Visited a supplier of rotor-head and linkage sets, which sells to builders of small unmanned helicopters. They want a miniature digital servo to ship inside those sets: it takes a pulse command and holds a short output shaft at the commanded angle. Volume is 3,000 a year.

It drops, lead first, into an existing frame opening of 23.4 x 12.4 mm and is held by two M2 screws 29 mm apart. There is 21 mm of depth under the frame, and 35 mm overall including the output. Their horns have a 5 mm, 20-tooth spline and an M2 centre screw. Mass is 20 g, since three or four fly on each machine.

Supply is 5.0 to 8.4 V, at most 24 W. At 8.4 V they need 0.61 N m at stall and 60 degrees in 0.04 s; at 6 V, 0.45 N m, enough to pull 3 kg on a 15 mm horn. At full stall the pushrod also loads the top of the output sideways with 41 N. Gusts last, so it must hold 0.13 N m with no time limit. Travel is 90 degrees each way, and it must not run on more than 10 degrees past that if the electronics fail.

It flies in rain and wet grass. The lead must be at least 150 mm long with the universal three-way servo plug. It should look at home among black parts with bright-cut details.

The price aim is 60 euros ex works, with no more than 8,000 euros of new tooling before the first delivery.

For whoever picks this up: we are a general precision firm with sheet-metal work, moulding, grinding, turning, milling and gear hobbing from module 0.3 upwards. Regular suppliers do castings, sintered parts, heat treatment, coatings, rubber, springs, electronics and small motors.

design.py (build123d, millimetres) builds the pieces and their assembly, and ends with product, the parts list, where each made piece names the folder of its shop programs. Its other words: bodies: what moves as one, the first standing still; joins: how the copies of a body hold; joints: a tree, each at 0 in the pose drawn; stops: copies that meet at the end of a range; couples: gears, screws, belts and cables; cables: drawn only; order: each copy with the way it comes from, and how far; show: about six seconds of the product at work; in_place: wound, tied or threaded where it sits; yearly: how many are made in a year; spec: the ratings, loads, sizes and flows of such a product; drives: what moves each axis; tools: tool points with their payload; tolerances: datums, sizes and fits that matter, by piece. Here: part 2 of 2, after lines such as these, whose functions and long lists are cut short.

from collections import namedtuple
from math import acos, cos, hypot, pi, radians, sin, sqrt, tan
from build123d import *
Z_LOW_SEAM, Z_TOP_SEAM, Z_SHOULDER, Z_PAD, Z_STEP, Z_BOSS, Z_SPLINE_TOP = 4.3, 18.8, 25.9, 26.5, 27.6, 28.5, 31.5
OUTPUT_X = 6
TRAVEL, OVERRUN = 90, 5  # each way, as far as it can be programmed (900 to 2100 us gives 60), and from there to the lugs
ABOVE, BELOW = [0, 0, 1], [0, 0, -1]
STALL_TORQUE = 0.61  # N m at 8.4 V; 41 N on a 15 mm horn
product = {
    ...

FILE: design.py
    "order": [
        {"put": ["Middle case-1"]},
        {"put": ["Centre pin-1", "Outer pin-1"], "from": ABOVE, "travel": 5},
        {"put": ["Lower bearing outer ring-1", "Lower bearing inner ring-1"], "from": ABOVE, "travel": 12},
        {"group": "motor", "steps": [{"put": ["Motor stator-1", "Motor rotor-1"]}, {"put": ["Motor pinion-1"], "from": ABOVE, "travel": 3}]},
        {"put": ["@motor"], "from": BELOW, "travel": 18},
        {"group": "first gear", "steps": [{"put": ["First pinion-1"]}, {"put": ["First wheel-1"], "from": BELOW, "travel": 2}]},
        {"put": ["@first gear"], "from": ABOVE, "travel": 9},
        {"put": ["Outer shim-1", "Centre shim-1"], "from": ABOVE, "travel": 7},
        {"group": "second gear", "steps": [{"put": ["Hat wheel-1"]}, {"put": ["Second pinion-1"], "from": ABOVE, "travel": 3}]},
        {"put": ["@second gear"], "from": ABOVE, "travel": 8},
        # One gripper holds the output gear by its spline and the other the third gear by its rim; the standing pin guides them down together.
        {"group": "last mesh", "steps": [
            {"put": ["Output gear-1"]},
            {"group": "third gear", "steps": [{"put": ["Third pinion-1"]}, {"put": ["Third wheel-1"], "from": ABOVE, "travel": 3}]},
            {"put": ["@third gear"], "from": [-1, 0, 0], "travel": 5}]},
        {"put": ["@last mesh"], "from": ABOVE, "travel": 14},
        {"put": ["Case seal-1"], "from": ABOVE, "travel": 14},
        {"group": "top", "steps": [
            {"put": ["Top cover-1"]},
            {"put": ["Shaft ring-1"], "from": BELOW, "travel": 11},
            {"put": ["Upper bearing outer ring-1", "Upper bearing inner ring-1"], "from": BELOW, "travel": 10}]},
        {"put": ["@top"], "from": ABOVE, "travel": 14},
        {"put": ["Pot body-1", "Pot shaft-1"], "from": BELOW, "travel": 15},  # with the shaft's flat in view, and both at neutral
        {"group": "base", "steps": [
            {"put": ["Bottom cover-1"]},
            {"put": ["Insulator-1"], "from": ABOVE, "travel": 6},
            {"group": "board", "steps": [{"put": ["Control board-1"]}, {"put": ["Fuse-1"], "from": ABOVE, "travel": 2}]},  # it comes with its fuse soldered on
            {"put": ["@board"], "from": ABOVE, "travel": 6},
            {"put": ["Grommet-1"], "from": [1, 0, 0], "travel": 4},
            {"put": ["Lead anchor-1"], "in_place": "poured"},  # once the lead is threaded and soldered
            {"put": ["Case seal-2"], "from": ABOVE, "travel": 2}]},
        {"put": ["@base"], "from": BELOW, "travel": 5},
        {"put": [f"Case screw-{k}" for k in (1, 2, 3, 4)], "from": BELOW, "travel": 23},
        {"put": ["Plug-1"], "from": ABOVE, "travel": 10},  # it comes crimped on the lead, which goes in with the base
    ],
    "show": [
        {"move": {"output": 60}, "seconds": 1},
        {"move": {"output": -60}, "seconds": 1.5},
        {"move": {"output": TRAVEL}, "seconds": 1.2},
        {"move": {"output": -TRAVEL}, "seconds": 1.3},
        {"move": {"output": 0}, "seconds": 1},
    ],
    "spec": {"grams": 20, "volts": 8.4, "watts": 24, "mates": [["Output gear-1", "M2"]],
             "loads": [{"joint": "output", "newton_metres": STALL_TORQUE}, {"on": "Output gear-1", "newtons": 41, "way": [0, 1, 0], "at": [OUTPUT_X, 0, Z_SPLINE_TOP]}]},
}
